We need a low driverless carrier that drives under a hospital's wheeled containers, lifts them and takes them between kitchen, laundry, pharmacy and wards. The buyer is an integrator who fits out one hospital at a time. His containers hang 365 to 390 mm above the floor with 660 mm between their castors. Each has a 13.56 MHz tag underneath, and he sets magnets in the floor at the stations. His docks charge 24 V batteries with nobody there to plug in. His people want to connect a laptop without opening anything, and to reach the electronics from above.

A loaded container weighs up to 500 kg, with its centre of gravity up to 1 m above the floor. Get it at least 80 mm clear of the floor in under 10 seconds, then drive at 1.5 m/s, for an 8 hour shift. Expect lift thresholds up to 20 mm high and short ramps up to 5 percent. Empty, it has to turn round inside a 2.4 m circle. Keep it under 1.65 m long over everything and under 400 kg. Floors are often wet, and the carrier gets wiped with disinfectant every day. Patients and staff share the corridors, so it must satisfy ISO 3691-4, and nobody may trap a hand when the load goes up or down.

We expect 60 a year. I'd like the build cost at or below €25,000 each, with no big tooling bill up front. Processes and suppliers are up to you.

**Design reasoning**

## What the containers and corridors ask

- **Height.** The lowest container hangs at 365 mm. A lowered deck at 345 mm passes with 20 mm to spare.
- **Stroke.** The highest container hangs at 390 mm, so 45 mm of travel is lost before contact. With 80 mm of lift that makes 125 mm. I take 140 mm.
- **Width.** The body is 606 mm wide, and 622 mm over its two safety edges. That leaves 19 mm a side between the castors.
- **Mass.** I budget 345 kg with battery, the mass of a shorter sister model, so 845 kg laden.
- **Wheel loads.** With the mass at the deck's middle, the steered wheel carries 845 × 365/780 = 395 kg, or 3.9 kN. Each load wheel carries 2.2 kN. I allow three times that over a threshold.
- **Lift force.** 4.9 kN of payload and about 0.6 kN of deck make 5.5 kN.

## Three wheels and four screws

| Choice | Option | Verdict |
|---|---|---|
| Drive | One steered drive wheel at the tail, two load wheels | Chosen: one traction motor and inverter, and three wheels always touch the floor |
| Drive | Two driven wheels with castors | Turns tighter, but needs a second traction set and sprung wheels at thresholds. The turning circle doesn't need it |
| Lift | Four ball screws at the sides, one motor, one chain | Chosen: stays level mechanically and leaves the middle to the battery |
| Lift | Scissors | At 10° when closed, 5.5 kN needs 5.5/tan 10° = 31 kN sideways. The arms also compete with the battery for room |
| Lift | Four separately driven screws | Three more motors and drives, and levelling by software |

Steered to 90°, the carrier turns about the middle of its load axle. The far tail corner then sweeps a radius of 1.05 m.

Three wheels cost stability. The centre of gravity lies 255.5 × 415/821 = 129 mm inside the tipping line. With a raised container the common centre is about 0.73 m high, so it tips at 0.18 g. That is a bend of 1.3 m radius at full speed. So the safety controller caps the speed by the bend, read from the two load wheels' odometers, at 0.08 g sideways. That allows full speed down to a radius of 2.9 m, and 1 m/s at 1.3 m. A cross slope of 5 percent adds 0.05 g, which leaves another 0.05 g. The tipping test has to confirm the cap. Two acetal pads under the tail corners catch a tilt.

## A drive built through its wheel

The motor and a 28:1 reducer sit in a fixed carrier that passes through the 196 mm wheel. Two 100 × 125 mm bearings take the wheel load. Eight polyurethane bushes pass only torque, so the reducer carries no wheel load.

| Axis | Needs | Has |
|---|---|---|
| Traction, level | 845 × 9.81 × 0.015 = 124 N, 12 N m | 1.7 × 28 × 0.9 = 43 N m continuous |
| Traction, 5 percent | 538 N, 53 N m | 165 N m peak for 3 s; reducer peak 176 N m |
| Steering at standstill | 0.5 × 3.9 kN × 25 mm = 49 N m | 0.48 × 40 × 4 × 0.85 = 65 N m |
| Lift | 5.5 kN | 8 kN rated |

The rolling and friction factors are assumptions. The motor's 4,100 rpm gives 1.5 m/s. The steering gear is also the turntable. It hangs on a crossed roller bearing of 50.9 kN static rating, under a 15 mm steel bridge.

## Lifting level without binding

The full load asks about 4.9 N m of the four 20 × 5 screws together. On a sprocket of 22.9 mm pitch radius that is about 210 N of chain pull. The chain breaks at 8.9 kN, but it alone ties the screws to the brake. If a link opens or it comes off, they can run back under the load, so a catch has to be worked out.

Each nut pushes through a column between two rubber rings, so it takes thrust alone. Four 25 mm posts in acetal bushes take the side loads. The tail's bushes are slotted 3 mm lengthwise, so the rails can bend without jamming the posts.

## Closing the gaps the deck opens

The deck is a hood over the frame. Raised, its side skirts end at 267 mm, still below the walls' top at 318 mm. Rubber aprons under the end skirts end at 315 mm, below the 322 mm lids. Hanging acetal leaves shut the slots at the walls' ends.

## Seeing round the corners

Two safety scanners hang in notches at opposite corners. The left flank is seen to within 19 degrees and the right to within 11. Safety edges stand on the two corners that swing into these shadows. In tight turns the safety controller holds the tail's swing to 0.1 m/s, and the inverter limits the wheel to 25 N m. With a container on, its castors stand outside these edges, so it meets a person first. Each flank needs a safety sensor that sees its wedge; place and cost are to be worked out.

## Sheet metal for sixty a year

At this volume and cost, dedicated tools don't pay. Cutting, folding and turning need none.

| Pieces | Material | Process and what it asks |
|---|---|---|
| Base plate, 10 mm | Stainless 304 | Laser; lift seats faced 1 mm deep in one plane before welding |
| Walls, plinths, shelves, covers, hood | Stainless 304 | Laser and brake; constant thickness, open folds |
| Lift frame | Stainless 304 hollow section | Sawn, welded; eight pads faced together afterwards |
| Bridge, legs, fork cheek | Mild steel S235, zinc plated | Laser, then milled seats |
| Wheel brackets | Mild steel S235, zinc plated | Milled |
| Axles, gear, pinion, rotor shaft | 42CrMo4 | Turned; gears hobbed |
| Hub carrier, cap, columns, jack housings | Aluminium 6061-T6 | Turned or milled, anodised |
| Bushes, pads, charge block | Acetal | Turned or milled |
| Mats, aprons | EPDM | Laser-cut sheet |
| Charge contacts | Copper | Laser-cut plate |

The long walls are the frame's beams. Lift load between the axles gives about 0.53 kN m, and two walls of 4 × 278 mm see about 5 MPa.

Motors, reducer, bearings, screws, chain, load wheels, battery, scanners, tag reader, magnet bar and controllers are catalogue parts.

## Cables that turn and rise

The hub's three cables drop through a 32 mm bore on the steering axis, so they twist rather than sweep. Hard stops at ±100° limit the twist. The deck's cable lies in a loop. The hub's cables run right of the battery; those of the steering motor and the tail run left.

## Building and servicing it

1. Face the base plate, weld the frame, then fit the underfloor parts.
2. Stand the guides; lower in load wheels and the complete drive unit.
3. Fit jacks and chain, then electrics and battery.
4. Screw on the lift frame, the end covers, hood and hatch.

Ten screws open the hatch, with the battery's plugs within reach below. Reaching the drives, main contactors and main fuse, or taking the battery out, means removing the hood too, which eight screws hold. The end lids come off by two screws each.

## Check against the brief

| Target | Verdict |
|---|---|
| Under containers, between castors | Met on size: 345 mm high, 622 mm wide. Driving in with 19 mm a side is to be tested |
| 80 mm clear of the floor | Met: 95 mm at the highest container, less a millimetre or two of rubber squeeze |
| Under 10 s | Met: 140/16.7 = 8.4 s |
| 500 kg | Lift force met; tipping in bends to be tested |
| 1.5 m/s | Met on the level |
| 8 hours | To be tested: 25.6 V × 160 Ah = 4.1 kWh allows 510 W on average |
| 20 mm thresholds | Clearance isn't shown: 22 mm on new tyres leaves 2 mm for squeeze and wear, which have to be worked out to set a wear limit. Crossing at a roll to be tested. Missed from standstill: about 6 mm with both load wheels. Stopped against a threshold, it backs off half a metre and takes it at a roll. Over that run 43 N m give (439 − 124) N × 0.5 m = 157 J, and raising both load wheels takes 4.4 kN × 20 mm = 88 J; the knock eats part of the rest |
| 5 percent ramps | Clearance met: 30/410 = 7.3 percent. 53 N m exceeds the continuous torque, so ramp length is to be tested |
| 2.4 m circle | Met: 2.1 m |
| Length, mass | Length met: 1,498 mm over the stop buttons. Mass to be weighed: the budget of 345 kg comes from a shorter model |
| 24 V docks, tags, magnets | Fitted: contacts under the nose, reader in the deck, sensor bar under the tail. Their match is open: the buyer has yet to give his docks' contact layout and the tags' places, and reading distances are to be tested |
| Laptop, access from above | Met: two network sockets on the control face; logic under the nose lid, power electronics under the hood |
| Wet floors, disinfectant | To be tested: stainless shell and gaskets, but the drive wheel's floor opening stays open. Nor is wet braking shown: the brake's 4 × 28 = 112 N m pulls 1.14 kN on a wheel carrying 3.9 kN. That asks a grip of 0.29, and more when stopping nose first. Wet grip must be measured and the scanners' fields set by it |
| ISO 3691-4 | Missed with a container on, the rest to be tested: a wedge along each flank is seen by no scanner |
| No trapped hands | Met between deck and body by the overlaps above. Missed between deck and container, where a gap of 20 to 45 mm closes unguarded. A pressure-sensitive strip round the deck's rim must stop the lift and back it off until all four load sensors show the safety controller a container. They reach 8 mm from 1.5 mm below the mat's top, so the strip must stand less than 6.5 mm above it, to be tried on the containers; that comes off the 20 mm left for driving in. Missed on lowering too: a container reaching over the end lids comes down to 365 − 322 = 43 mm above them, and a hand needs 100 mm (ISO 13854). The lids need strips that stop the descent. The load sensors report to the IO board alone, so safe lines from them and from the strips to the safety controller are still to be worked out |
| €25,000 | Not costed; served by single traction and lift motors, catalogue parts and tool-free processes |

One more weak spot: at 16 kN peak against the lower stops, the tail's jacks can see 8 kN each. Their 5 mm caps could then bend past yield. The deck's weight helps it down, so the drive is set to push downward with 3 kN at most. A tail jack then sees 1.5 kN and its cap about 115 MPa, where its steel yields at 210 MPa. The motor's own momentum comes on top, so a run onto the stops needs a test.

The model that follows doesn't yet have the rim strip, the lid strips, the flank sensors, the deck's catch or the safe lines from the strips and the load sensors. All of these keep people from harm, so the carrier can't be released to you without them, nor before the tipping test has confirmed the speed cap and the scanners' fields are set by the measured wet grip.

design.py (build123d, millimetres) builds the pieces and their assembly, and ends with product, the parts list, where each made piece names the folder of its shop programs. Its other words: bodies: what moves as one, the first standing still; joins: how the copies of a body hold; joints: a tree, each at 0 in the pose drawn; stops: copies that meet at the end of a range; couples: gears, screws, belts and cables; rolls: how it runs on the floor; springs: their two ends; cables: drawn only; order: each copy with the way it comes from, and how far; show: about six seconds of the product at work; along: threaded on before the wire is fixed; carries: the load of its use; yearly: how many are made in a year; spec: the ratings, loads, sizes and flows of such a product; drives: what moves each axis; tools: tool points with their payload; unit: two parts of one bought reducer or screw. Part 1 of 6:

FILE: design.py
"""Underride carrier for hospital containers: one steered hub drive, two measuring wheels, and a deck on four ball screws.

x runs across, y from the control face to the tail, z up from the floor.
"""

import math
from functools import cache

from build123d import *


def ring(pcd, count, start=0):
    """Points evenly spaced on a circle."""
    return [(pcd / 2 * math.cos(a), pcd / 2 * math.sin(a)) for a in (math.radians(start + 360 * k / count) for k in range(count))]


def grid(xs, ys):
    return [(x, y) for x in xs for y in ys]


def about(centre, points, side=1):
    """A pattern set down at a centre; side -1 turns it half round."""
    return [(centre[0] + side * x, centre[1] + side * y) for x, y in points]


SIDES = (1, -1)  # right, left
PITCH = {3: 0.5, 4: 0.7, 5: 0.8, 6: 1, 8: 1.25, 10: 1.5}  # ISO 261, coarse
CLEAR = {3: 3.4, 4: 4.5, 5: 5.5, 6: 6.6, 8: 9, 10: 11}  # ISO 273, medium
LEAD_IN = 0.5
SEAT_PLAY = 0.02  # off a shaft that is pushed into an H7 seat
PILOT_PLAY = 0.04  # off a centring spigot
PRESS, KNURL = 0.09, (40, 0.25)  # on the hub, under the tyre's band; length and depth of the straight knurl next to the lip
RING_GRIP = 0.03  # off the seat of a hub bearing's turning outer ring, N7
WHEEL_GRIP = 0.015  # off the seat of a load wheel's bearing, M7
JOURNAL_GRIP = 0.01  # on the rotor shaft, under its bearings, k6
WASHER = {4: (4.3, 9, 0.8), 5: (5.3, 10, 1), 6: (6.4, 12, 1.6), 8: (8.4, 16, 1.6)}  # ISO 7089
HEAVY_WASHER = (8.4, 21, 4)  # DIN 7349

# Body
WIDTH, LENGTH, CORNER_R = 606, 1423, 30
HALF = WIDTH / 2
CLEARANCE, BASE_T = 30, 10
FLOOR = CLEARANCE + BASE_T
NOSE_L, TAIL_L, DECK_GAP = 224, 97, 5  # the welded frame holds 3, so the hood clears it by 5 all round
COVER_T, COVER_TOP = 2, 322
SHEET_T, THIN_T = 3, 1.5
SHELF_Z, SHELF_T = 119, 4
SHELF_TOP = SHELF_Z + SHELF_T
WALL_T, WALL_X, WALL_TOP = 4, 295, 318  # long walls, behind the hood
WALL_SET_BACK, WALL_STEP_Z = 10, 166  # the slots at their ends, in which the hood's end skirts run
GAP_STRIP_W, GAP_STRIP_Z, GAP_STRIP_OUT = 66, (150, 279), 3  # a leaf shuts such a slot up to behind the raised side skirt; its middle stands so far off the wall
GAP_STRIP_BACK, GAP_HOOK, GAP_HOOK_R, GAP_SCREWS = 34, (26, 282), 2, grid((-7, 7), [290])  # its middle, from nose or tail; width and lower end of its hook
PLINTH_BACK, NOTCH_X, NOTCH_BACK, WEDGE_X = 70, 155, 140, 252
RUN_OUT = 353  # the tail scanner looks along the right flank to within 11 degrees
NOSE_BULKHEAD_Y = NOSE_L - WALL_T
DRIVE_BULKHEAD_Y, DRIVE_BULKHEAD_TOP = 1045, 256
SHELF_OPENING = (-135, 280, 90)  # left, right, front
SHELF_TONGUE = (140, 148)  # inner edge and depth under the tail scanner
CENTRE_NOTCH = (6, 3)  # width and depth, in the base plate's front edge
SLIT_X, SLIT_BACK, SLIT_Z, SLIT_H = -160, 40, 177, 2  # round the corner, over a scanner
COVER_POST_W, COVER_POST_T, COVER_POST_TOP, COVER_SCREW_Z, LID_SCREW_Z = 25, 5, 290, 160, 271
LID_Z, LID_LUG_Z, LID_LUG_PLAY, LID_LUG_TIP = COVER_TOP - COVER_T, 254, 1, (18, 30)  # the tip's length and angle
LID_SEAL, LID_SQUEEZE = (4, 3), 1  # foam tape, width and thickness
RIB_L, RIB_H, RIB_PLAY = 540, 20, 0.5  # behind the upper and lower edges of the end walls
GROMMET_HOLE = 40
NOSE_GROMMETS = grid((-190, -95, 0, 95, 190), [148])  # x, z
STEER_GROMMET, TAIL_GROMMET, GLAND_AT = (-150, 110), (-197, 170), (200, 165)  # x, z in the drive bulkhead
STRIP_W, STRIP_T, STRIP_Z = 16, 8, (65, 285)  # safety edges
STRIP_LEAD_Z, STRIP_LEAD_D = 136, 6
BACKING_RIM, BACKING_T, BACKING_PLAY = 2, HALF - WALL_X, 1  # the bar behind a safety edge, and the cover's notch round it
BACKING_W = STRIP_W + 2 * BACKING_RIM
COVER_SCREW_BACK = BACKING_W + COVER_POST_W / 2
DRAINS, DRAIN_D = grid((-200, 200), [236]), 12  # under the gap between nose and deck

# Control face: x, z
STOP_AT, STOP_PLATE_D = (0, 173), 66
DISPLAY_AT, DISPLAY_W, DISPLAY_H, DISPLAY_ARCH, DISPLAY_BARREL = (0, 263), 76, 86, 10, 50
AERIAL_AT, AERIAL_D, AERIAL_DOME, AERIAL_SCREWS, AERIAL_HOLE = (-150, 268), 87, 56, [(-36, 0), (36, 0)], 16
SWITCH_HOLE, SWITCH_X, SWITCH_STEP, SWITCH_ROWS = 22.3, 99, 32, (269, 209)  # IEC 60947-5-1 panel holes
KEYS_AT = [(SWITCH_X + k * SWITCH_STEP, SWITCH_ROWS[0]) for k in range(3)]
SELECTOR_AT, START_AT = (SWITCH_X, SWITCH_ROWS[1]), (SWITCH_X + SWITCH_STEP, SWITCH_ROWS[1])
SOCKETS_AT = [(SWITCH_X + 3 * SWITCH_STEP, z) for z in SWITCH_ROWS]
CLUSTER = [*KEYS_AT, SELECTOR_AT, START_AT, *SOCKETS_AT]
CONTROL_PLATE, CONTROL_PLATE_T, LEGEND_T = (78, 215, 188, 308), 1, 1.5  # left, right, bottom, top

# Corner lamps
LAMP_Z, LAMP_H, LAMP_TURN, LAMP_ARC = 261, 96, 30, 30  # height of the middle, length, degrees round the corner, degrees wide
LENS_H, LENS_W, LENS_BACK, LENS_PROUD, LENS_PLAY, LENS_FLANGE_ARC, BOND_LINE = 110, 22, 17, 0.8, 0.3, 58, 0.2
LENS_CHANNEL, LENS_PILOT = (13, 5, 88), (2.3, 8.6)  # room for the LEDs; screw holes
LAMP_BOARD, LAMP_SCREWS, LAMP_SOCKET, BOARD_T, BOARD_HOLE = (20, 110), [(0, -50), (0, 50)], (0, 30), 1.6, 3.2

# Scanners, head down in two opposite corners
SCANNER_AT, SCANNER_TURN, SCANNER_Z, SCANNER_TOP = (-243, 62), -45, 54, 170
SCANNER_HEAD_D, SCANNER_W, SCANNER_BACK = 97, 102, 54
SCANNER_BRACKET = (60, 30, 40, 8)  # width, foot, height, thickness
SCANNER_SCREWS, SCANNER_FOOT_SCREWS = [(-22, 27), (22, 27)], [(-11, 20), (11, 20)]

# Deck
STROKE, OVERRUN = 140, 2
DECK_Y0, DECK_Y1 = NOSE_L + DECK_GAP, LENGTH - TAIL_L - DECK_GAP
DECK_L, DECK_Y = DECK_Y1 - DECK_Y0, (DECK_Y0 + DECK_Y1) / 2
DECK_TOP, DECK_R, SIDE_SKIRT_Z, END_SKIRT_Z, RETURN_W, SEAM = 341, 12, 127, 224, 26, 0.4
RETURN_Z, RELIEF, SKIRT_SLIT = 286, 3, 4  # below the corner returns a slit that takes no finger (ISO 13857) parts the skirts
DECK_UNDER = DECK_TOP - SHEET_T
MAT_T, MAT_X, MAT_END, MAT_ARM, MAT_R = 4, (92, 165, 291), 528, 138, 12
SENSOR_X, SENSOR_YS, SENSOR_HOLE = 219, (-262, 45), 24  # from the deck's middle
HATCH_W, HATCH_L, HATCH_PLAY, HATCH_R = 326, 609, 0.5, 5
HATCH_SCREWS = grid((-140, 0, 140), (10 - HATCH_L / 2, HATCH_L / 2 - 10)) + grid((10 - HATCH_W / 2, HATCH_W / 2 - 10), (-100, 100))
HATCH_NOTCH_X, HATCH_NOTCH = 70, (16, 4)  # for a lever, in the far edge
GASKET_T, GASKET_GAP = 1.5, 1  # foam under hatch and window, free and fitted
HATCH_Z = DECK_UNDER + GASKET_GAP
WINDOW_W, WINDOW_L, WINDOW_LAP, WINDOW_STUDS = 140, 125, (22, 10), grid((-82, 82), (-50, 50))
LEDGE_W, LEDGE_LAP = 45, 20  # all round under the hatch's edge
APRON_W, APRON_Z, APRON_PLATE_TOP = 2 * (HALF - SHEET_T - SKIRT_SLIT), 175, 250
APRON_LEAD_IN = (6, 8)  # across and up: the lower corners part the gap strips
HOOD_SCREWS = grid((-60, 60), (-501, 501)) + grid((-130, 130), (-321, 321))

# Lift frame
TUBE, TUBE_WIDE, TUBE_WALL, TUBE_R = 40, 60, 4, 8
FRAME_Z = DECK_UNDER - TUBE
LIFT_X, RAIL_L, END_TUBE_Y, MID_TUBE_Y = 252, 1068, 501, 307
CROSS_L = 2 * LIFT_X - TUBE
ACCESS_HOLE, TIP_HOLE = 13, 23
LIFT_PAD, LIFT_PAD_HOLE = (62, 36, 5), 7  # faced in one plane and drilled after welding
SLEEVE_TOP = FRAME_Z - LIFT_PAD[2]
SEAT_DEPTH, SEAT_RIM = 1, 1  # of the spot faces under jacks and guides, cut in one plane before the walls go on
SEAT_Z = FLOOR - SEAT_DEPTH
LUG_W, LUG_X, LUG_HOLE = 29, (203, 262), 18.5

# Ball screw jacks
JACK_YS = (DECK_Y - 210, DECK_Y + 210)
SCREW_D, SCREW_LEAD, SCREW_TOP, JOURNAL_D, SPROCKET_BORE = 20, 5, 330, 15, 12
PILLAR_D, PILLAR_H, JACK_PILLARS = 14, 36, [(0, -37), (0, 37), (-37, 0)]
JACK_Z, JACK_H, JACK_CAP_T, JACK_R, JACK_EAR = SEAT_Z + PILLAR_H, 25, 5, 27, 10
THRUST_OD, THRUST_W, JACK_BORE, JACK_CAP_HOLE = 35, 22, 30, 23  # two 7202, back to back
JACK_TOP = JACK_Z + JACK_H
NUT_Z, NUT_D, NUT_L, NUT_FLANGE_D, NUT_FLANGE_T, NUT_FLATS, NUT_PCD = 145, 36, 41, 58, 10, 44, 47  # DIN 69051 flange nut
NUT_SCREWS, SLEEVE_SCREWS = ring(NUT_PCD, 4, 45), ring(NUT_PCD, 2, 90)
SLEEVE_D, SLEEVE_BORE, SLEEVE_THREAD = 60, 35, 14
# A nut sleeve rocks between two rubber rings, 60 N for each mm aside, so that the nut takes thrust alone. Shoulder screws keep the rings without clamping them.
CUSHION_T, CUSHION_BORE, NUT_ROOM = 6, 37, 38  # 80 Shore A; the sleeve's bore round the nut
SHOULDER_D, SHOULDER_L, SHOULDER_THREAD, SHOULDER_NECK, SHOULDER_HEAD = 6, 16, (5, 9.5), (3.9, 2.4), (10, 4.5)  # ISO 7379
STRUT_SHIM = (6.1, 12, SHOULDER_L - CUSHION_T - LIFT_PAD[2] - TUBE_WALL)  # DIN 988

# Guides
POST_YS = (272, 1090)
POST_D, POST_SEAT, POST_Z, POST_TOP, POST_THREAD, POST_PLAY = 25, 24, 50, 283, 20, 0.3
FOOT_D, FOOT_T, FOOT_BOSS, FOOT_TOP, FOOT_SCREWS = 62, 11, 34, 73, ring(49, 3, 60)
BUSH_Z, BUSH_FLANGE_T = FOOT_TOP + OVERRUN, 8
BUSH_TOP = POST_TOP - STROKE - OVERRUN
BUSH_SLOT = 3  # the tail's bushes guide across only, and leave the rails free to bend
DISC_D, DISC_T = 31, 6

# Lift chain, ISO 606 06B
CHAIN_PITCH, CHAIN_ROLLER, CHAIN_INSIDE, CHAIN_OUTSIDE, CHAIN_PLATE, CHAIN_LINKS, CHAIN_Z = 9.525, 6.35, 5.72, 10.8, 8.26, 232, 50
SPROCKET_TEETH, SPROCKET_T, SPROCKET_OD, SPROCKET_HUB, SPROCKET_TOP = 15, 5.3, 49.7, 34, 63
SPROCKET_R = CHAIN_PITCH / 2 / math.sin(math.pi / SPROCKET_TEETH)
IDLER_X, IDLER_Y = 2 * SPROCKET_R, JACK_YS[0] - 2 * SPROCKET_R
CHAIN_RUNS = (CHAIN_LINKS - 2 * SPROCKET_TEETH) * CHAIN_PITCH  # what is left after two full turns of wrap
LIFT_MOTOR_Y = IDLER_Y - (CHAIN_RUNS - 2 * (JACK_YS[1] - JACK_YS[0]) - 4 * LIFT_X + 2 * IDLER_X) / 2
MOTOR_PLATE_T, LIFT_PLATE, LIFT_PILLARS, LIFT_PLATE_Z = 10, (120, 108), grid((-48, 48), (-34, 34)), FLOOR + PILLAR_H
SLACK_TRAVEL, TENSION_TRAVEL = 2, 10  # the second takes up 20 mm of chain, more than a pair of links
CHAIN_GUIDE, CHAIN_GUIDE_SCREWS = (200, 20, 4), grid((-80, 80), [0])  # under each long span
LIFT_PILOT, LIFT_MOTOR_SCREWS = 50, ring(65, 4, 45)
LIMIT_Y, LIMIT_EDGE, LIMIT_SPAN, LIMIT_THREAD, LIMIT_GAP = JACK_YS[0] + 55, 14 - LIFT_X, (122, 293), (12, 1), 1.5
LIMIT_ZS = [NUT_Z - NUT_FLANGE_T / 2 + lift for lift in (0, STROKE)]

# Load wheels
AXLE_Y, TRACK, WHEELBASE, WHEEL_D, WHEEL_W, WHEEL_HUB_L, WHEEL_BOSS = 410, 511, 780, 200, 50, 60, 66
AXLE_D, AXLE_HEAD, AXLE_THREAD, AXLE_THREAD_L, AXLE_RELIEF, SHIM_T = 25, (33, 4), (20, 1.5), 30, (17.6, 4), 1.5  # seat of two 6205
AXLE_PIN_HOLES, AXLE_PIN_HOLE = ring(18, 2), (4, 6)  # for a pin spanner
BRACKET_T, BRACKET_FOOT, BRACKET_W, BRACKET_H = 40, (140, 20), 60, 128
BRACKET_X = (TRACK - WHEEL_HUB_L) / 2 - SHIM_T - THIN_T - BRACKET_T
BRACKET_SCREWS, BRACKET_DOWELS = grid((10, 30), (-56, 56)), grid([20], (-16, 16))
WHEEL_SLOT = (60, 170)
TRACK_RING_D, READER_SCREWS = 81, grid((-14, 14), [59])  # the reader's screws, from the ring's axis
READER_LEAD, READER_LEAD_HOLE = (0, 55), 11  # the odometer's lead leaves its back, through housing and bracket
ODOMETER_SEAT = 62  # h7, turned on the wheel's boss true to its bearing seats
HOUSING_R, HOUSING_DEPTH, HOUSING_LIFT = 104, 67.5, 0.5  # inside from the axle, from the bracket toward the wall, over the base plate

# Steering
STEER_Y, STEER_STOP, STEER_OPENING = AXLE_Y + WHEELBASE, 100, 200
MODULE, GEAR_TEETH, PINION_TEETH, BACKLASH = 2.5, 96, 24, 0.1
GEAR_Z, GEAR_T, GEAR_BORE, GEAR_SEAT, GEAR_RELIEF = 213, 20, 40, 2, (134, 3)
GEAR_TOP = GEAR_Z + GEAR_T
PINION_X, PINION_T, PINION_BORE = -MODULE * (GEAR_TEETH + PINION_TEETH) / 2, 22, 14
SLEW_D, SLEW_OD, SLEW_W, SLEW_ROLLERS, SLEW_SINK = 80, 165, 22, 124, 5.4
SLEW_INNER_SCREWS, SLEW_OUTER_SCREWS = ring(97, 10), ring(148, 10, 18)
SLEW_Z = GEAR_TOP - GEAR_SEAT
SPIGOT_D, SPIGOT_T, SPIGOT_BORE, SPIGOT_PILOT, SPIGOT_DEPTH = 112, 5, 56, 70, 5
BRIDGE_Z, BRIDGE_T, BRIDGE_W, BRIDGE_WAIST = SLEW_Z + SLEW_W + SPIGOT_T, 15, 216, 70
BRIDGE_TOP = BRIDGE_Z + BRIDGE_T
LEG_X, LEG_T, LEG_L, LEG_WINDOW, LEG_SCREWS, LEG_DOWEL = 200, 20, 140, (80, 110), (-55, 0, 55), 28
DOG_R, DOG_HEAD, STOP_POST_D = 100, 16, 20
STOP_POST_H = BRIDGE_Z - GEAR_TOP - 2
STOP_ANGLE = 180 - STEER_STOP - 2 * math.degrees(math.asin((DOG_HEAD + STOP_POST_D) / 4 / DOG_R))
STOP_POSTS = [ring(2 * DOG_R, 1, side * STOP_ANGLE)[0] for side in SIDES]
STEER_PLATE, STEER_PLATE_Z, STEER_PILOT, STEER_MOTOR_SCREWS, STEER_PILLARS, STEER_PILLAR_D = (72, 128), GEAR_Z - 13, 40, ring(52, 4, 45), [(0, -52), (0, 52)], 20
TUBE_BORE, TUBE_OD, TUBE_FLANGE, TUBE_PILOT, TUBE_SCREWS = 32, 46, (72, 5), 3, ring(59, 3, 60)
TUBE_Z, TRACK_RING_W = GEAR_TOP - GEAR_RELIEF[1], 10
STEER_RING_Z = BRIDGE_TOP + 2
CABLE_SLOT = 26
HUB_CABLES = {"motor": (-9, 0, 11), "brake": (-2, 9, 5), "encoder": (-2, -9, 5)}  # x, y and diameter in the cable tube
CABLE_BUSH_Z, CABLE_BUSH_L = 255, 14
GLAND_THREAD, GLAND_CABLES = (32, 1.5, 14), {"motor": (0, -4.5), "brake": (-4, 6), "encoder": (4, 6)}  # size, pitch and length; x and z in its insert
FAIRLEAD_X, FAIRLEAD, FAIRLEAD_FLANGE = 160, (35, 39, 26), (47, 2)  # a plain bush in the bridge, through which these cables rise
GUARD_R, GUARD_W, GUARD_END, GUARD_TAB, GUARD_SCREWS = 104.5, 76, 10, 70, grid((-26, 26), [82])  # from the drive axle: inside, wings' ends, tabs' ends

# Hub drive, along its axle from the wheel's middle
DRIVE_D, DRIVE_W, TYRE_BORE, REDUCTION = 196, 70, 162, 28
CHEEK_X, CHEEK_T, CHEEK_W, CHEEK_R = 48, 25, 164, 68
CHEEK_SCREWS, CHEEK_DOWELS = (-66, -40, 40, 66), (-24, 24)
CARRIER_ENDS, CARRIER_D, CARRIER_FLANGE, CARRIER_PILOT, CARRIER_PLAY, CARRIER_SCREWS = (-33, 64), 100, (134, 12), 104, 0.15, ring(120, 8, 22.5)
HUB_BEARING_OD, HUB_BEARING_W, HUB_BEARINGS_AT, HUB_SHOULDER, HUB_SPACER = 125, 13, (-33, 11), 119, (100.2, 107)  # two 61820
HUB_SEAT_PLAY = 0.05  # the carrier grows into it when it is warm
HUB_SHIM_T = 1  # as fitted to the widest bearings: 2 when bought, it is peeled to 0.05 over the gap (1 to 1.5), and the reducer's flange clamps the inner rings against it
SEAL_D, SEAL_OD, SEAL_W, SEAL_AT = 110, 130, 8, 26
CARRIER_WEB, WEB_HOLE, MOTOR_CABLE_HOLE = (-8, 4), 26, (12.5, 55)
STATOR_D, STATOR_BORE, STATOR_L, STATOR_AT, ROTOR_BORE = 85, 63, 23, 14, 51
SHAFT_BEARINGS_AT, SHAFT_BEARING = (-5, 53), (15, 32, 9)  # two 6002
WAVE_WASHER, WAVE_H = (26.4, 31.6, 0.4), 1.6  # behind the outer one; 3 high when free
SHAFT_ENDS, SHAFT_KEYED_D, SHAFT_BODY_D, SHAFT_COLLAR, SHAFT_TAIL = (-27, 119), 14, 20, (56, 3), (8, 92)
SHAFT_KEYS, KEY_L = (-17, 81), 14  # DIN 6885, 5 x 5
SHIELD_D, SHIELD_T, SHIELD_BOSS, SHIELD_HOLE, SHIELD_PILOT, SHIELD_SCREWS = 103, 8, 44, 26, 3, ring(95, 4, 45)
BRAKE_D, BRAKE_L, BRAKE_SCREWS, ENCODER_SCREWS = 87, 36, ring(72, 3, 30), ring(58, 2)
BRAKE_AT = CARRIER_ENDS[1] + SHIELD_T
REDUCER_D, REDUCER_FLANGE, REDUCER_FACE, REDUCER_PILOT, REDUCER_BOSS = 80, (106, 6), -60, 20, 5
REDUCER_SCREWS, OUTPUT_SCREWS, CAP_SCREWS = ring(90, 12, 15), ring(50, 8), ring(146, 6)
CAP_D, CAP_FLANGE_T, CAP_BELL, CAP_ROOM, CAP_END_T, CAP_PILOT = 168, 6, 128, 116, 12, 1.8
COUPLING_GAP, COUPLING_SLEEVE, COUPLING_BUSH, COUPLING_GRIP = 1, (6.4, 10), 14, 0.2  # eight bushes pass the torque, 7 MPa at its peak, and no wheel load
CAP_END = REDUCER_FACE - COUPLING_GAP - CAP_END_T
HUB_LIP = (140, 3)  # bore, thickness
O_RING, O_RING_SEAT = (125, 2), (130.2, 1.6)

# Battery, and what stands out under the floor: all of it clears a sill of 20 mm (EN 81-20)
BATTERY, BATTERY_Y = (370, 400, 200), DECK_Y
TRAY_PLAY, TRAY_FLANGE, TRAY_TAB, TRAY_SCREW_X, TRAY_LIP = 1, 30, 26, 150, (200, 30)
FOAM, FOAM_GAP, FOAM_X = (60, 30, 6), 4, 150  # pads between the bars and the battery
TRAY_X, TRAY_H = BATTERY[0] / 2 + TRAY_PLAY + SHEET_T, BATTERY[2] + SHEET_T + FOAM_GAP
TRAY_SCREWS = grid((-TRAY_SCREW_X, TRAY_SCREW_X), (-BATTERY[1] / 2 - 14, BATTERY[1] / 2 + 14))
BAR_W, BAR_T, BAR_YS, BAR_SCREW_X = 30, 5, (-120, 130), TRAY_X + 17
CLINCH_HOLE, CLINCH_BODY, CLINCH_SHANK = 8.7, (11, 4), 0.9  # self-clinching nut M6
DUCT, DUCT_Z = (28, 60, 340), 150
PAD_D, PAD_H, PAD_SINK, PADS_AT = 50, 8, (13, 5), grid((-255, 255), [1310])
WINDOW_PLAY = 0.5  # round the magnet bar and the charge block, which lie in the base plate
MAGNET_BAR, MAGNET_SKID, MAGNET_BAR_Y = (380, 40, 9.5), (420, 6, 4), 1325  # the body; its sole's length, thickness and bevel
MAGNET_SCREWS, MAGNET_CABLE = grid((-200, 200), [0]), (-170, 13)
CHARGE_AT, CHARGE_BLOCK, CHARGE_BOSS, CHARGE_BEVEL, CHARGE_SINK = (110, 176), (190, 78, 10), (147, 61, 13), 2.5, 7  # a flange on the base plate, a boss through it
CONTACT, CONTACTS_AT, CHARGE_SCREWS = (56, 50, 8), grid((-40, 40), [0]), grid((-83, 83), [0])
CONTACT_SLEEVE = (8.4, 12, CHARGE_BLOCK[2] + CHARGE_BOSS[2] - CHARGE_SINK)
LUG_B, LUG_T, LUG_REACH, LUG_TUBE, LUG_BORE, LUG_BARREL = 13, 2, 23.5, 7.5, 5.5, 11  # ring terminal 16 mm2, M8

# Cable fixings
CLIP_BAND, CLIP_EAR, CLIP_LEGS, CLIP_W = 2.3, 7.5, 1.6, 12  # P-clips: band with lining, from the cable to the screw, both legs, width
CLIP_SIZES = {"Cable clip": 6, "Tail cable clip": 13, "Lead clip": 4}
LOOP_X = -110  # the deck's cable
TAIL_RUN_X, TAIL_CLIP_YS = -179, (1108, 1290)  # the tail's cables lie on the base plate, 120 below the apron
ANGLE_RUN_Y, ANGLE_CLIP_X = STEER_Y + 82, -120  # the angle reader's lead, on the bridge
DOCK_RUN_Z, DOCK_CLIP_XS = 119, (47.5, 142.5)  # the converter's dock feed, on the nose bulkhead
CABLE_HOLE, CABLE_HOLE_STEP, CABLE_HOLE_Y = 16, 24, MAGNET_BAR_Y + MAGNET_CABLE[1]  # in the tail shelf
SHELF_CABLES = {name: (MAGNET_CABLE[0] + k * CABLE_HOLE_STEP, CABLE_HOLE_Y) for k, name in enumerate(("safety", "board", "magnets", "steering"), -2)}

# Electrics
PLATE_T, EAR, EAR_T, SOCKET_H = 6, 14, 5, 8
POWER_PLATE, POWER_WINGS = (180, 238, 374), (68, 152, 506)  # half width, front, back; the wings' inner edge, outer edge and end
POWER_SCREWS = grid((-166, 166), [248]) + grid((-141, 141), [496])
LOGIC_PLATE, LOGIC_SCREWS = (278, 184, 314), grid((-268, 268), (194, 304))  # half width, bottom, top
IO_BOARD, IO_BOARD_AT, IO_SCREWS, STANDOFF_H = (110, 90), (-205, 250), grid((-50, 50), (-40, 40)), 8
IO_SOCKETS = {"supply": (-36, -24), "can": (-36, -4), "horn": (-36, 16), "left lamp": (-22, 36), "right lamp": (-6, 36), "deck": (38, -22), "tail": (38, 10)}
DECK_BOX_X = -100
DOCK_TAP, DOCK_FUSE, DOCK_STUD = (-9, -2), (14, 26), (5, 6)  # a fuse holder screws straight onto the charge contactor's dock terminal
# Bought units: where each stands on its plate and how it is turned, its case, and its sockets (x, y, cable)
POWER_UNITS = {
    "Traction inverter": ((98, 312, 0), (130, 112, 50), {"plus": (-35, -40, 9), "minus": (-35, 36, 9), "motor": (48, 38, 11), "encoder": (4, 42, 5), "can in": (0, -42, 5), "can out": (30, -42, 5), "safety": (52, -42, 5)}),
    "Distribution block": ((-8, 306, 90), (100, 36, 40), {"plus in": (-40, 8, 9), "plus out": (-40, -8, 9), "steering": (-12, 0, 7), "lift": (6, 0, 7), "logic": (-26, 0, 4), "battery": (40, 8, 9), "inverter": (40, -8, 9), "charge": (24, 8, 9)}),
    "Second contactor": ((-68, 272, 0), (36, 56, 62), {"in": (-8, 18, 9), "out": (-8, -18, 9), "coil": (10, 0, 4)}),
    "First contactor": ((-68, 340, 0), (36, 56, 62), {"in": (8, -18, 9), "out": (-8, 18, 9), "coil": (10, 6, 4)}),
    "Brake relay": ((-140, 340, 0), (48, 60, 44), {"supply": (-14, -20, 4), "key": (0, -20, 4), "safety": (14, -20, 4), "wheel": (12, 18, 5), "lift": (-10, 18, 4)}),
    "Main fuse": ((-140, 280, 0), (48, 40, 36), {"in": (-15, 10, 9), "out": (14, 10, 9)}),
    "Steering drive": ((-106, 440, 90), (96, 56, 40), {"supply": (-34, -14, 7), "can in": (-34, 14, 5), "can out": (-14, 14, 5), "safety": (-14, -14, 5), "motor": (34, 0, 8)}),
    "Lift drive": ((106, 440, 90), (96, 56, 40), {"supply": (-34, 14, 7), "can in": (-34, -14, 5), "can out": (-16, -14, 5), "safety": (-16, 14, 5), "motor": (6, 0, 8), "low": (36, 14, 4), "high": (36, 0, 4)}),
}
LOGIC_UNITS = {
    "Vehicle computer": ((-45, 250, 0), (160, 116, 50), {"aerial": (-66, 44, 4), "display": (30, 44, 5), "network": (62, 44, 5), "board": (-66, -20, 5), "supply": (-50, -44, 5), "gyro": (-26, -44, 4), "can": (45, -44, 5)}),
    "Safety controller": ((125, 250, 0), (112, 116, 60), {
        "key 2": (-14, 46, 4), "network": (46, 46, 5), "selector": (-46, 6, 4), "start": (-14, 6, 4), "supply": (46, 6, 5),
        "stop": (-46, -22, 5), "scanner": (-30, -22, 6), "left wheel": (-14, -22, 4), "right wheel": (2, -22, 4), "steering": (16, -22, 5), "lift": (31, -22, 5), "traction": (46, -22, 5),
        "tail": (-44, -46, 7), "first coil": (-20, -46, 4), "second coil": (-4, -46, 4), "brakes": (12, -46, 4), "charge coil": (29, -46, 4), "edge": (46, -46, 4)}),
    "Network switch": ((232, 250, 90), (90, 44, 50), {"computer": (36, 10, 5), "safety": (36, -10, 5), "upper": (8, -10, 5), "lower": (-12, -10, 5), "supply": (-36, -10, 5)}),
}
FLOOR_UNITS = {
    "Converter": ((-58, 186, 0), (100, 56, 34), {
        "in": (40, 16, 6), "minus": (24, 16, 4), "dock": (8, 16, 4), "key": (-8, 16, 4), "computer": (-20, -16, 5), "board": (-38, -16, 5), "brakes": (-2, -16, 4), "safety": (16, -16, 5), "switch": (36, -16, 5)}),
    "Rescue battery": ((0, 114, 0), (76, 44, 70), {"in": (-24, 0, 4), "out": (-8, 0, 4)}),
    "Charge contactor": ((246, 188, 0), (36, 56, 62), {"in": (8, 18, 9), "out": (-8, -18, 9), "coil": (10, -4, 4), "dock": (*DOCK_TAP, 8)}),
    "Gyro": ((110, 110, 0), (40, 36, 22), {"bus": (0, 0, 4)}),
    "Horn": ((-95, 116, 0), (50, 40, 30), {"lead": (-16, 0, 4)}),
}
TAIL_UNITS = {"Tail box": ((-110, 1385, 0), (120, 44, 30), {"safety": (-16, -10, 7), "board": (-34, -10, 6), "magnets": (-52, -10, 4), "left lamp": (-52, 12, 4), "steering": (10, -10, 4), "edge": (-34, 12, 4), "stop": (20, 12, 5), "right lamp": (36, 12, 4), "scanner": (50, -10, 6)})}
DECK_UNITS = {"Deck box": ((DECK_BOX_X, 0, 0), (130, 26, 26), {"near left": (-55, 0, 4), "far left": (-38, 0, 4), "trunk": (-10, 0, 6), "reader": (20, 0, 5), "far right": (38, 0, 4), "near right": (55, 0, 4)})}
ISOLATOR_Y, ISOLATOR_Z, ISOLATOR, ISOLATOR_NECK, ISOLATOR_NUT = 124, 80, (70, 60, 60), (52, 8), (62, 4)  # through the right side of the nose plinth, within the body's width
PANEL_UNITS = {"Isolator": ((WALL_X - SHEET_T - ISOLATOR[0] / 2, ISOLATOR_Y, 0), ISOLATOR, {"in": (-24, -18, 9), "out": (-24, 0, 9), "charge": (8, -18, 9), "logic": (-24, 18, 6), "dock in": (-8, 0, 4), "dock out": (-8, 18, 4)})}
UNITS = POWER_UNITS | LOGIC_UNITS | FLOOR_UNITS | PANEL_UNITS | TAIL_UNITS | DECK_UNITS

BOTTOM = (Align.CENTER, Align.CENTER, Align.MIN)


def outline(*corners, on=Plane.XY):
    """A closed sketch through corners (x, y), or (x, y, radius) where it is rounded."""
    with BuildSketch(on) as sketch:
        Polygon(*[corner[:2] for corner in corners], align=None)
        for x, y, radius in (corner for corner in corners if len(corner) == 3):
            fillet(sketch.vertices().sort_by_distance((x, y, 0))[0], radius)
    return sketch.sketch


def half_section(*corners):
    """The sketch of a turned piece through corners (radius, z), or (radius, z, chamfer)."""
    with BuildSketch(Plane.XZ) as sketch:
        Polygon(*[corner[:2] for corner in corners], align=None)
        for r, z, size in (corner for corner in corners if len(corner) == 3):
            chamfer(sketch.vertices().sort_by_distance((r, z, 0))[0], size)
    return sketch.sketch


def folded(points, thickness, radius, on=Plane.XY):
    """The section of a folded sheet along its middle line, with this inside radius at each bend."""
    points = [Vector(*p) for p in points]
    ways = [(b - a).normalized() for a, b in zip(points, points[1:])]
    faces = []
    for side in SIDES:
        face = []
        for point, a, b in zip(points, ways[:1] + ways, ways + ways[-1:]):
            corner = point + Vector(-a.Y - b.Y, a.X + b.X) * (side * thickness / 2 / (1 + a.dot(b)))
            turn = a.cross(b).Z * side
            face.append((corner.X, corner.Y) if abs(turn) < 1e-6 else (corner.X, corner.Y, radius + (thickness if turn < 0 else 0)))
        faces += face[::side]
    return outline(*faces, on=on)


def sector(radius, degrees, on=Plane.XY):
    """A wedge of a circle about -y."""
    a = math.radians(degrees / 2)
    with BuildSketch(on) as sketch:
        Circle(radius)
        Polygon((0, 0), (-2 * radius * math.tan(a), -2 * radius), (2 * radius * math.tan(a), -2 * radius), align=None, mode=Mode.INTERSECT)
    return sketch.sketch


def spur_gear(teeth):
    """Involute teeth of 20 degrees, one of them on +x."""
    pitch_r, angle = MODULE * teeth / 2, math.radians(20)
    base_r, tip_r, root_r = pitch_r * math.cos(angle), pitch_r + MODULE, pitch_r - 1.25 * MODULE
    involute = lambda a: math.tan(a) - a
    half = lambda r: (math.pi * MODULE / 2 - BACKLASH) / 2 / pitch_r + involute(angle) - involute(math.acos(min(base_r / r, 1)))
    at = lambda r, a: Vector(r * math.cos(a), r * math.sin(a))
    radii = (root_r, pitch_r - MODULE / 2, pitch_r, pitch_r + MODULE / 2, tip_r)
    edges, step = [], 2 * math.pi / teeth
    for a in (k * step for k in range(teeth)):
        rising, falling = [at(r, a - half(r)) for r in radii], [at(r, a + half(r)) for r in radii[::-1]]
        edges += [Edge.make_spline(rising), Edge.make_line(rising[-1], falling[0]), Edge.make_spline(falling), Edge.make_line(falling[-1], at(root_r, a + step - half(root_r)))]
    return Face(Wire(edges))


def up(x, y, z, turn=0):
    return Location((x, y, z), (0, 0, turn))


def down(x, y, z):
    return Location((x, y, z), (180, 0, 0))


def forward(x, y, z):
    """A place whose z points to the control end, with y up."""
    return Location((x, y, z), (90, 0, 0))


def backward(x, y, z):
    return Location((x, y, z), (-90, 0, 0))


def sideways(x, y, z, side=1):
    """A place whose z points to the right (or left), with y up."""
    return Plane((x, y, z), x_dir=(0, side, 0), z_dir=(side, 0, 0)).location


def holes(places, d, depth=None):
    """Plain holes, right through or to a depth. A thread is drawn at its major diameter."""
    with Locations(*places):
        Hole(d / 2, depth)


def tapped(places, d, depth):
    """Blind threads, drilled three pitches deeper."""
    holes(places, d, depth)
    holes(places, d - PITCH[d], depth + 3 * PITCH[d])


def countersunk(places, d):
    """Holes for ISO 10642 screws."""
    with Locations(*places):
        CounterSinkHole(CLEAR[d] / 2, 1.12 * d, counter_sink_angle=90)


def on_level(points, z):
    return [up(x, y, z) for x, y in points]


def under_level(points, z):
    return [down(x, y, z) for x, y in points]


def placed(place, points):
    """Where the points of a pattern fall in plan."""
    return [((place * Pos(x, y)).position.X, (place * Pos(x, y)).position.Y) for x, y in points]


def ears(units):
    """The two screws of each bought unit, on its plate."""
    return [p for (x, y, turn), (w, _, _), _ in units.values() for p in placed(up(x, y, 0, turn), grid((-(w + EAR) / 2, (w + EAR) / 2), [0]))]


def clip_axis(name):
    """How far the cable in a P-clip lies off its mounting face."""
    return CLIP_SIZES[name] / 2 + CLIP_BAND


def clip_screw(name):
    """How far beside the cable its screw stands."""
    return CLIP_SIZES[name] / 2 + CLIP_EAR


FAR = up(0, LENGTH, 0, 180)  # turns what stands at the nose to the tail
SCANNER = up(*SCANNER_AT, 0, SCANNER_TURN)
SCANNER_FOOT = SCANNER * Pos(0, SCANNER_BACK, SHELF_TOP)
LAMP_CORNERS = [up(side * (HALF - CORNER_R), CORNER_R, LAMP_Z, side * LAMP_TURN) for side in SIDES]
JACKS = [(side, (side * LIFT_X, y)) for side in SIDES for y in JACK_YS]
POSTS = [(side, (side * LIFT_X, y)) for side in SIDES for y in POST_YS]
JACK_SEATS = [p for side, at in JACKS for p in about(at, JACK_PILLARS, side)]
CHAIN_GUIDES = [up(side * (LIFT_X + SPROCKET_R), DECK_Y, FLOOR, 90) for side in SIDES] + [up(0, JACK_YS[1] + SPROCKET_R, FLOOR)]


# Frame: stainless, welded


def make_base_plate():
    with BuildPart() as plate:
        with BuildSketch():
            with Locations((0, LENGTH / 2)):
                RectangleRounded(WIDTH, LENGTH, CORNER_R)
            Polygon((CENTRE_NOTCH[0] / 2, 0), (0, CENTRE_NOTCH[1]), (-CENTRE_NOTCH[0] / 2, 0), align=None, mode=Mode.SUBTRACT)
            with Locations(*grid((-TRACK / 2, TRACK / 2), [AXLE_Y])):
                RectangleRounded(*WHEEL_SLOT, 6, mode=Mode.SUBTRACT)
            with Locations((0, STEER_Y)):
                Circle(STEER_OPENING / 2, mode=Mode.SUBTRACT)
            for centre, (width, depth, _) in ((CHARGE_AT, CHARGE_BOSS), ((0, MAGNET_BAR_Y), MAGNET_BAR)):
                with Locations(centre):
                    RectangleRounded(width + 2 * WINDOW_PLAY, depth + 2 * WINDOW_PLAY, 10 + WINDOW_PLAY, mode=Mode.SUBTRACT)
        extrude(amount=BASE_T)
        holes(DRAINS, DRAIN_D)
        holes(on_level(JACK_SEATS, BASE_T), PILLAR_D + 2 * SEAT_RIM, SEAT_DEPTH)
        holes(on_level([at for _, at in POSTS], BASE_T), FOOT_D + 2 * SEAT_RIM, SEAT_DEPTH)
        holes([p for side in SIDES for p in about((side * BRACKET_X, AXLE_Y), BRACKET_SCREWS, side)], 10)
        holes([p for side in SIDES for p in about((side * BRACKET_X, AXLE_Y), BRACKET_DOWELS, side)], 8)  # dowels, H7
        holes(JACK_SEATS + about((0, LIFT_MOTOR_Y), LIFT_PILLARS) + grid((-IDLER_X, IDLER_X), [IDLER_Y]) + about((0, BATTERY_Y), TRAY_SCREWS), 8)
        holes([p for side, at in POSTS for p in about(at, FOOT_SCREWS, side)], 6)
        holes(POWER_SCREWS + about(CHARGE_AT, CHARGE_SCREWS) + PADS_AT, 6)
        holes(about((0, MAGNET_BAR_Y), MAGNET_SCREWS) + grid([TAIL_RUN_X - clip_screw("Tail cable clip")], TAIL_CLIP_YS), 5)
        holes(ears(FLOOR_UNITS) + [p for guide in CHAIN_GUIDES for p in placed(guide, CHAIN_GUIDE_SCREWS)], 4)
        countersunk(under_level(about((0, STEER_Y), grid((-LEG_X, LEG_X), LEG_SCREWS)), 0), 8)
    return plate.part


def long_wall(*foot):
    """From the corners of its foot at the tail, over the top, to the nose. It is stepped down at both ends, where the hood's end skirts pass."""
    start, end, tail = DECK_Y0 + WALL_SET_BACK, DECK_Y1 - WALL_SET_BACK, LENGTH - TAIL_L
    with BuildPart() as wall:
        extrude(outline((NOSE_L, FLOOR), *foot, (tail, WALL_STEP_Z), (end, WALL_STEP_Z, 3), (end, WALL_TOP, 10), (start, WALL_TOP, 10), (start, WALL_STEP_Z, 3), (NOSE_L, WALL_STEP_Z)), WALL_T)
        holes(about((NOSE_L + GAP_STRIP_BACK, 0), GAP_SCREWS) + about((tail - GAP_STRIP_BACK, 0), GAP_SCREWS), 4)
    return wall.part


def make_left_wall():
    foot = LENGTH - PLINTH_BACK
    return long_wall((foot, FLOOR), (foot, SHELF_Z), (LENGTH - TAIL_L, SHELF_Z))


def make_right_wall():
    """Its foot ends where the tail scanner's notch runs out; from there on it stands on the shelf."""
    foot = LENGTH - RUN_OUT
    return long_wall((foot, FLOOR), (foot, SHELF_TOP, 2), (LENGTH - TAIL_L, SHELF_TOP))


def make_gap_strip():
    """A plastic leaf that is hooked over the long wall and hangs free between the hood's skirts, which push it aside. The wall backs it against a finger."""
    half, (low, high), (width, end) = GAP_STRIP_W / 2, GAP_STRIP_Z, GAP_HOOK
    inside, top = -WALL_T - THIN_T / 2, WALL_TOP + GAP_HOOK_R + THIN_T / 2
    with BuildPart() as strip:
        extrude(folded([(end, inside), (top, inside), (top, GAP_STRIP_OUT), (high, GAP_STRIP_OUT)], THIN_T, GAP_HOOK_R, Plane.YZ), width / 2, both=True)
        extrude(outline((-half, low, 3), (half, low, 3), (half, high, 3), (-half, high, 3), on=Plane.XY.offset(GAP_STRIP_OUT)), THIN_T / 2, both=True)
        holes(on_level(GAP_SCREWS, -WALL_T), CLEAR[4], THIN_T)
    return strip.part


def make_nose_bulkhead():
    top = LID_Z - LID_SEAL[1] + LID_SQUEEZE
    with BuildPart() as bulkhead:
        extrude(outline((-WALL_X, FLOOR), (WALL_X, FLOOR), (WALL_X, top, 8), (-WALL_X, top, 8)), WALL_T)
        holes(NOSE_GROMMETS, GROMMET_HOLE)
        holes(LOGIC_SCREWS, 4)
        holes(grid(DOCK_CLIP_XS, [DOCK_RUN_Z + clip_screw("Lead clip")]), 5)
    return bulkhead.part


def make_drive_bulkhead():
    half = WALL_X - WALL_T
    with BuildPart() as bulkhead:
        with BuildSketch():
            with Locations((0, (FLOOR + DRIVE_BULKHEAD_TOP) / 2)):
                Rectangle(2 * half, DRIVE_BULKHEAD_TOP - FLOOR)
        extrude(amount=WALL_T)
        holes([STEER_GROMMET, TAIL_GROMMET], GROMMET_HOLE)
        holes([GLAND_AT], GLAND_THREAD[0] + 0.5)
    return bulkhead.part


def make_nose_plinth():
    """The low band under the nose, with the scanner's notch, which runs out to the left flank."""
    mid = SHEET_T / 2
    line = [(WALL_X - mid, NOSE_BULKHEAD_Y), (WALL_X - mid, PLINTH_BACK + mid), (mid - NOTCH_X, PLINTH_BACK + mid), (mid - NOTCH_X, NOTCH_BACK + mid), (-WEDGE_X, NOTCH_BACK + mid), (2 - WALL_X, NOSE_BULKHEAD_Y - 0.8)]
    with BuildPart() as plinth:
        extrude(folded(line, SHEET_T, 4), SHELF_Z - FLOOR)
        holes([sideways(WALL_X, ISOLATOR_Y, ISOLATOR_Z - FLOOR)], ISOLATOR_NECK[0] + 0.5, 2 * SHEET_T)
    return plinth.part


def make_tail_plinth():  # as at the nose, with a longer run-out
    mid, half = SHEET_T / 2, WALL_X - WALL_T
    line = [(half, PLINTH_BACK + mid), (mid - NOTCH_X, PLINTH_BACK + mid), (mid - NOTCH_X, NOTCH_BACK + mid), (-WEDGE_X, NOTCH_BACK + mid), (mid - WALL_X, RUN_OUT - 0.4)]
    with BuildPart() as plinth:
        extrude(folded(line, SHEET_T, 4), SHELF_Z - FLOOR)
    return plinth.part


def backing_notch(length):
    """A shelf's corners in front of the strip backing."""
    return [(HALF, length - BACKING_W), (WALL_X, length - BACKING_W)]


def make_nose_shelf():
    left, right, front = SHELF_OPENING
    back = NOSE_BULKHEAD_Y
    with BuildPart() as shelf:
        extrude(outline((-HALF, 0, CORNER_R), (HALF, 0, CORNER_R), *backing_notch(NOSE_L), (WALL_X, back), (right, back), (right, front, 10), (left, front, 10), (left, back), (-HALF, back)), SHELF_T)
        holes([SCANNER_AT], SCANNER_HEAD_D + 1)
        holes(placed(SCANNER_FOOT, SCANNER_FOOT_SCREWS), 4)
    return shelf.part


def make_tail_shelf():
    inner, depth = SHELF_TONGUE
    tip = RUN_OUT - 3
    with BuildPart() as shelf:
        extrude(outline((-HALF, 0, CORNER_R), (HALF, 0, CORNER_R), *backing_notch(TAIL_L), (WALL_X, TAIL_L), (-inner, TAIL_L, 6), (-inner, depth, 6), (2 - WEDGE_X, depth, 6), (WALL_T + 1 - WALL_X, tip), (-WALL_X, tip),
                        (-WALL_X, TAIL_L, 2), (-HALF, TAIL_L)), SHELF_T)
        holes([SCANNER_AT], SCANNER_HEAD_D + 1)
        holes(placed(SCANNER_FOOT, SCANNER_FOOT_SCREWS), 4)
        holes(placed(FAR, ears(TAIL_UNITS)), 4)
        holes(placed(FAR, SHELF_CABLES.values()), CABLE_HOLE)
    return shelf.part


def make_cover_post():
    half = COVER_POST_W / 2
    with BuildPart() as post:
        extrude(outline((-half, SHELF_TOP), (half, SHELF_TOP), (half, COVER_POST_TOP, 5), (-half, COVER_POST_TOP, 5)), COVER_POST_T)
        holes([(0, COVER_SCREW_Z), (0, LID_SCREW_Z)], 5)
    return post.part


def make_strip_backing():
    """A bar on the frame, flush with the cover, that backs a safety edge over its whole length and passes its lead."""
    half, low, high = BACKING_W / 2, STRIP_Z[0] - BACKING_RIM, STRIP_Z[1] + BACKING_RIM
    with BuildPart() as backing:
        extrude(outline((-half, low, 3), (half, low, 3), (half, high, 3), (-half, high, 3)), BACKING_T)
        holes([(0, STRIP_LEAD_Z)], STRIP_LEAD_D + 0.5)
    return backing.part


def make_cover_rib():
    half = RIB_L / 2
    with BuildPart() as rib:
        extrude(outline((-half, 0), (half, 0), (half, RIB_H, 5), (-half, RIB_H, 5)), WALL_T)
    return rib.part


def make_limit_bracket():
    """A rib on the left wall. The limit switches screw into it, which sets their gap."""
    (low, high), wall = LIMIT_SPAN, WALL_T - WALL_X
    with BuildPart() as bracket:
        extrude(outline((wall, low), (LIMIT_EDGE, low, 6), (LIMIT_EDGE, high, 6), (wall, high)), WALL_T)
        holes(grid([-LIFT_X], LIMIT_ZS), LIMIT_THREAD[0])
    return bracket.part


# Covers and lamps


def cover_wall(length):
    """The wrapped wall of nose or tail, with its lamp slots, the slit over the scanner, holes for screws and stop button, and a notch that slides round the strip backing."""
    x, y = HALF - COVER_T / 2, COVER_T / 2
    with BuildPart() as wall:
        extrude(folded([(-x, length), (-x, y), (x, y), (x, length)], COVER_T, CORNER_R - COVER_T, Plane.XY.offset(SHELF_TOP)), LID_Z - SHELF_TOP)
        for corner in LAMP_CORNERS:
            extrude(sector(CORNER_R + 2, LAMP_ARC, Plane(corner)), LAMP_H / 2, both=True, mode=Mode.SUBTRACT)
        holes([sideways(0, length - COVER_SCREW_BACK, z) for z in (COVER_SCREW_Z, LID_SCREW_Z)], CLEAR[5])
        holes([forward(STOP_AT[0], 0, STOP_AT[1])], SWITCH_HOLE)
        with Locations((HALF, length, 0)):
            Box(4 * COVER_T, 2 * (BACKING_W + BACKING_PLAY), STRIP_Z[1] + BACKING_RIM + BACKING_PLAY, align=BOTTOM, mode=Mode.SUBTRACT)
        with Locations((-HALF, 0, SLIT_Z)):
            Box(2 * (HALF + SLIT_X), 2 * SLIT_BACK, SLIT_H, mode=Mode.SUBTRACT)
    return wall.part


def make_nose_wall():
    with BuildPart() as wall:
        add(cover_wall(NOSE_L))
        holes([forward(x, 0, z) for x, z in CLUSTER], SWITCH_HOLE)
        holes([forward(DISPLAY_AT[0], 0, DISPLAY_AT[1])], DISPLAY_BARREL + 0.5)
        holes([forward(AERIAL_AT[0], 0, AERIAL_AT[1])], AERIAL_HOLE)
        holes([forward(x, 0, z) for x, z in about(AERIAL_AT, AERIAL_SCREWS)], CLEAR[4])
    return wall.part


def make_tail_wall():  # lamps and stop button as at the nose
    return cover_wall(TAIL_L)


def cover_lid(length):
    """It comes off by two screws, and lays open the plugs of the wall's lamps and switches."""
    with BuildPart() as lid:
        extrude(outline((-HALF, 0, CORNER_R), (HALF, 0, CORNER_R), (HALF, length), (-HALF, length)), COVER_T)
    return lid.part


def make_nose_lid():
    return cover_lid(NOSE_L)


def make_tail_lid():
    return cover_lid(TAIL_L)

def make_lid_lug():
    """Its bent-in tip leads it between the posts, and the end of the lid screw pins it."""
    mid, (tip, angle) = SHEET_T / 2, (LID_LUG_TIP[0], math.radians(LID_LUG_TIP[1]))
    with BuildPart() as lug:
        extrude(folded([(LID_Z, mid), (LID_LUG_Z, mid), (LID_LUG_Z - tip * math.cos(angle), mid - tip * math.sin(angle))], SHEET_T, 4, Plane.YZ), COVER_POST_W / 2, both=True)
        holes([(0, LID_SCREW_Z)], CLEAR[5])
    return lug.part


def lid_seal(length, closed):
    """Foam tape under a lid, pressed against the inside of the wall; at the nose also onto the bulkhead."""
    width, thick = LID_SEAL
    edge = COVER_T - LID_SQUEEZE
    rim = lambda inset, back: outline((inset - HALF, inset, CORNER_R - inset), (HALF - inset, inset, CORNER_R - inset), (HALF - inset, back), (inset - HALF, back))
    with BuildPart() as seal:
        extrude(rim(edge, length), thick)
        extrude(rim(edge + width, length - width * closed), thick, mode=Mode.SUBTRACT)
    return seal.part


def make_nose_lid_seal():
    return lid_seal(NOSE_L, closed=True)


def make_tail_lid_seal():
    return lid_seal(TAIL_L, closed=False)


def make_control_plate():
    left, right, bottom, top = CONTROL_PLATE
    with BuildPart() as plate:
        extrude(outline((left, bottom, 3), (right, bottom, 3), (right, top, 3), (left, top, 3)), CONTROL_PLATE_T)
        holes(CLUSTER, SWITCH_HOLE)
    return plate.part


def make_lamp_lens():
    """About the corner's axis: a bar that fills the slot, on a flange that is bonded inside the wall."""
    inside = CORNER_R - COVER_T - BOND_LINE
    with BuildPart() as lens:
        extrude(sector(inside, LENS_FLANGE_ARC), LENS_H / 2, both=True)
        with BuildSketch():
            Circle(CORNER_R + LENS_PROUD)
            Rectangle(2 * inside * math.sin(math.radians(LAMP_ARC / 2)) - 2 * LENS_PLAY, 2 * CORNER_R, align=(Align.CENTER, Align.MAX), mode=Mode.INTERSECT)
        extrude(amount=LAMP_H / 2 - LENS_PLAY, both=True)
        with Locations((0, -LENS_BACK - 3, 0)):
            Box(LENS_W, 6, LENS_H)
        Box(2 * CORNER_R, 2 * LENS_BACK, LENS_H, mode=Mode.SUBTRACT)
        with Locations((0, -LENS_BACK - LENS_CHANNEL[1] / 2, 0)):
            Box(*LENS_CHANNEL, mode=Mode.SUBTRACT)
        holes([backward(x, -LENS_BACK, z) for x, z in LAMP_SCREWS], *LENS_PILOT)
    return lens.part


def bare_board(size, screws):
    with BuildPart() as board:
        with BuildSketch():
            RectangleRounded(*size, 2)
        extrude(amount=BOARD_T)
        holes(screws, BOARD_HOLE)
    return board.part


def make_lamp_board():
    return bare_board(LAMP_BOARD, LAMP_SCREWS)


def make_io_board():
    return bare_board(IO_BOARD, IO_SCREWS)


def make_side_strip():
    """A safety edge, on the corner that swings out in a scanner's shadow."""
    with BuildPart() as strip:
        with BuildSketch():
            RectangleRounded(STRIP_W, STRIP_Z[1] - STRIP_Z[0], 4)
        extrude(amount=STRIP_T)
        with Locations(down(0, STRIP_LEAD_Z - sum(STRIP_Z) / 2, 0)):
            Cylinder(STRIP_LEAD_D / 2, BACKING_T, align=BOTTOM)
    return strip.part


def make_scanner_bracket():
    width, foot, height, thick = SCANNER_BRACKET
    with BuildPart() as bracket:
        extrude(outline((0, 0), (foot, 0), (foot, thick), (thick, thick), (thick, height), (0, height), on=Plane.YZ), width / 2, both=True)
        holes(SCANNER_FOOT_SCREWS, CLEAR[4])
        holes([backward(x, 0, z) for x, z in SCANNER_SCREWS], CLEAR[5])
    return bracket.part
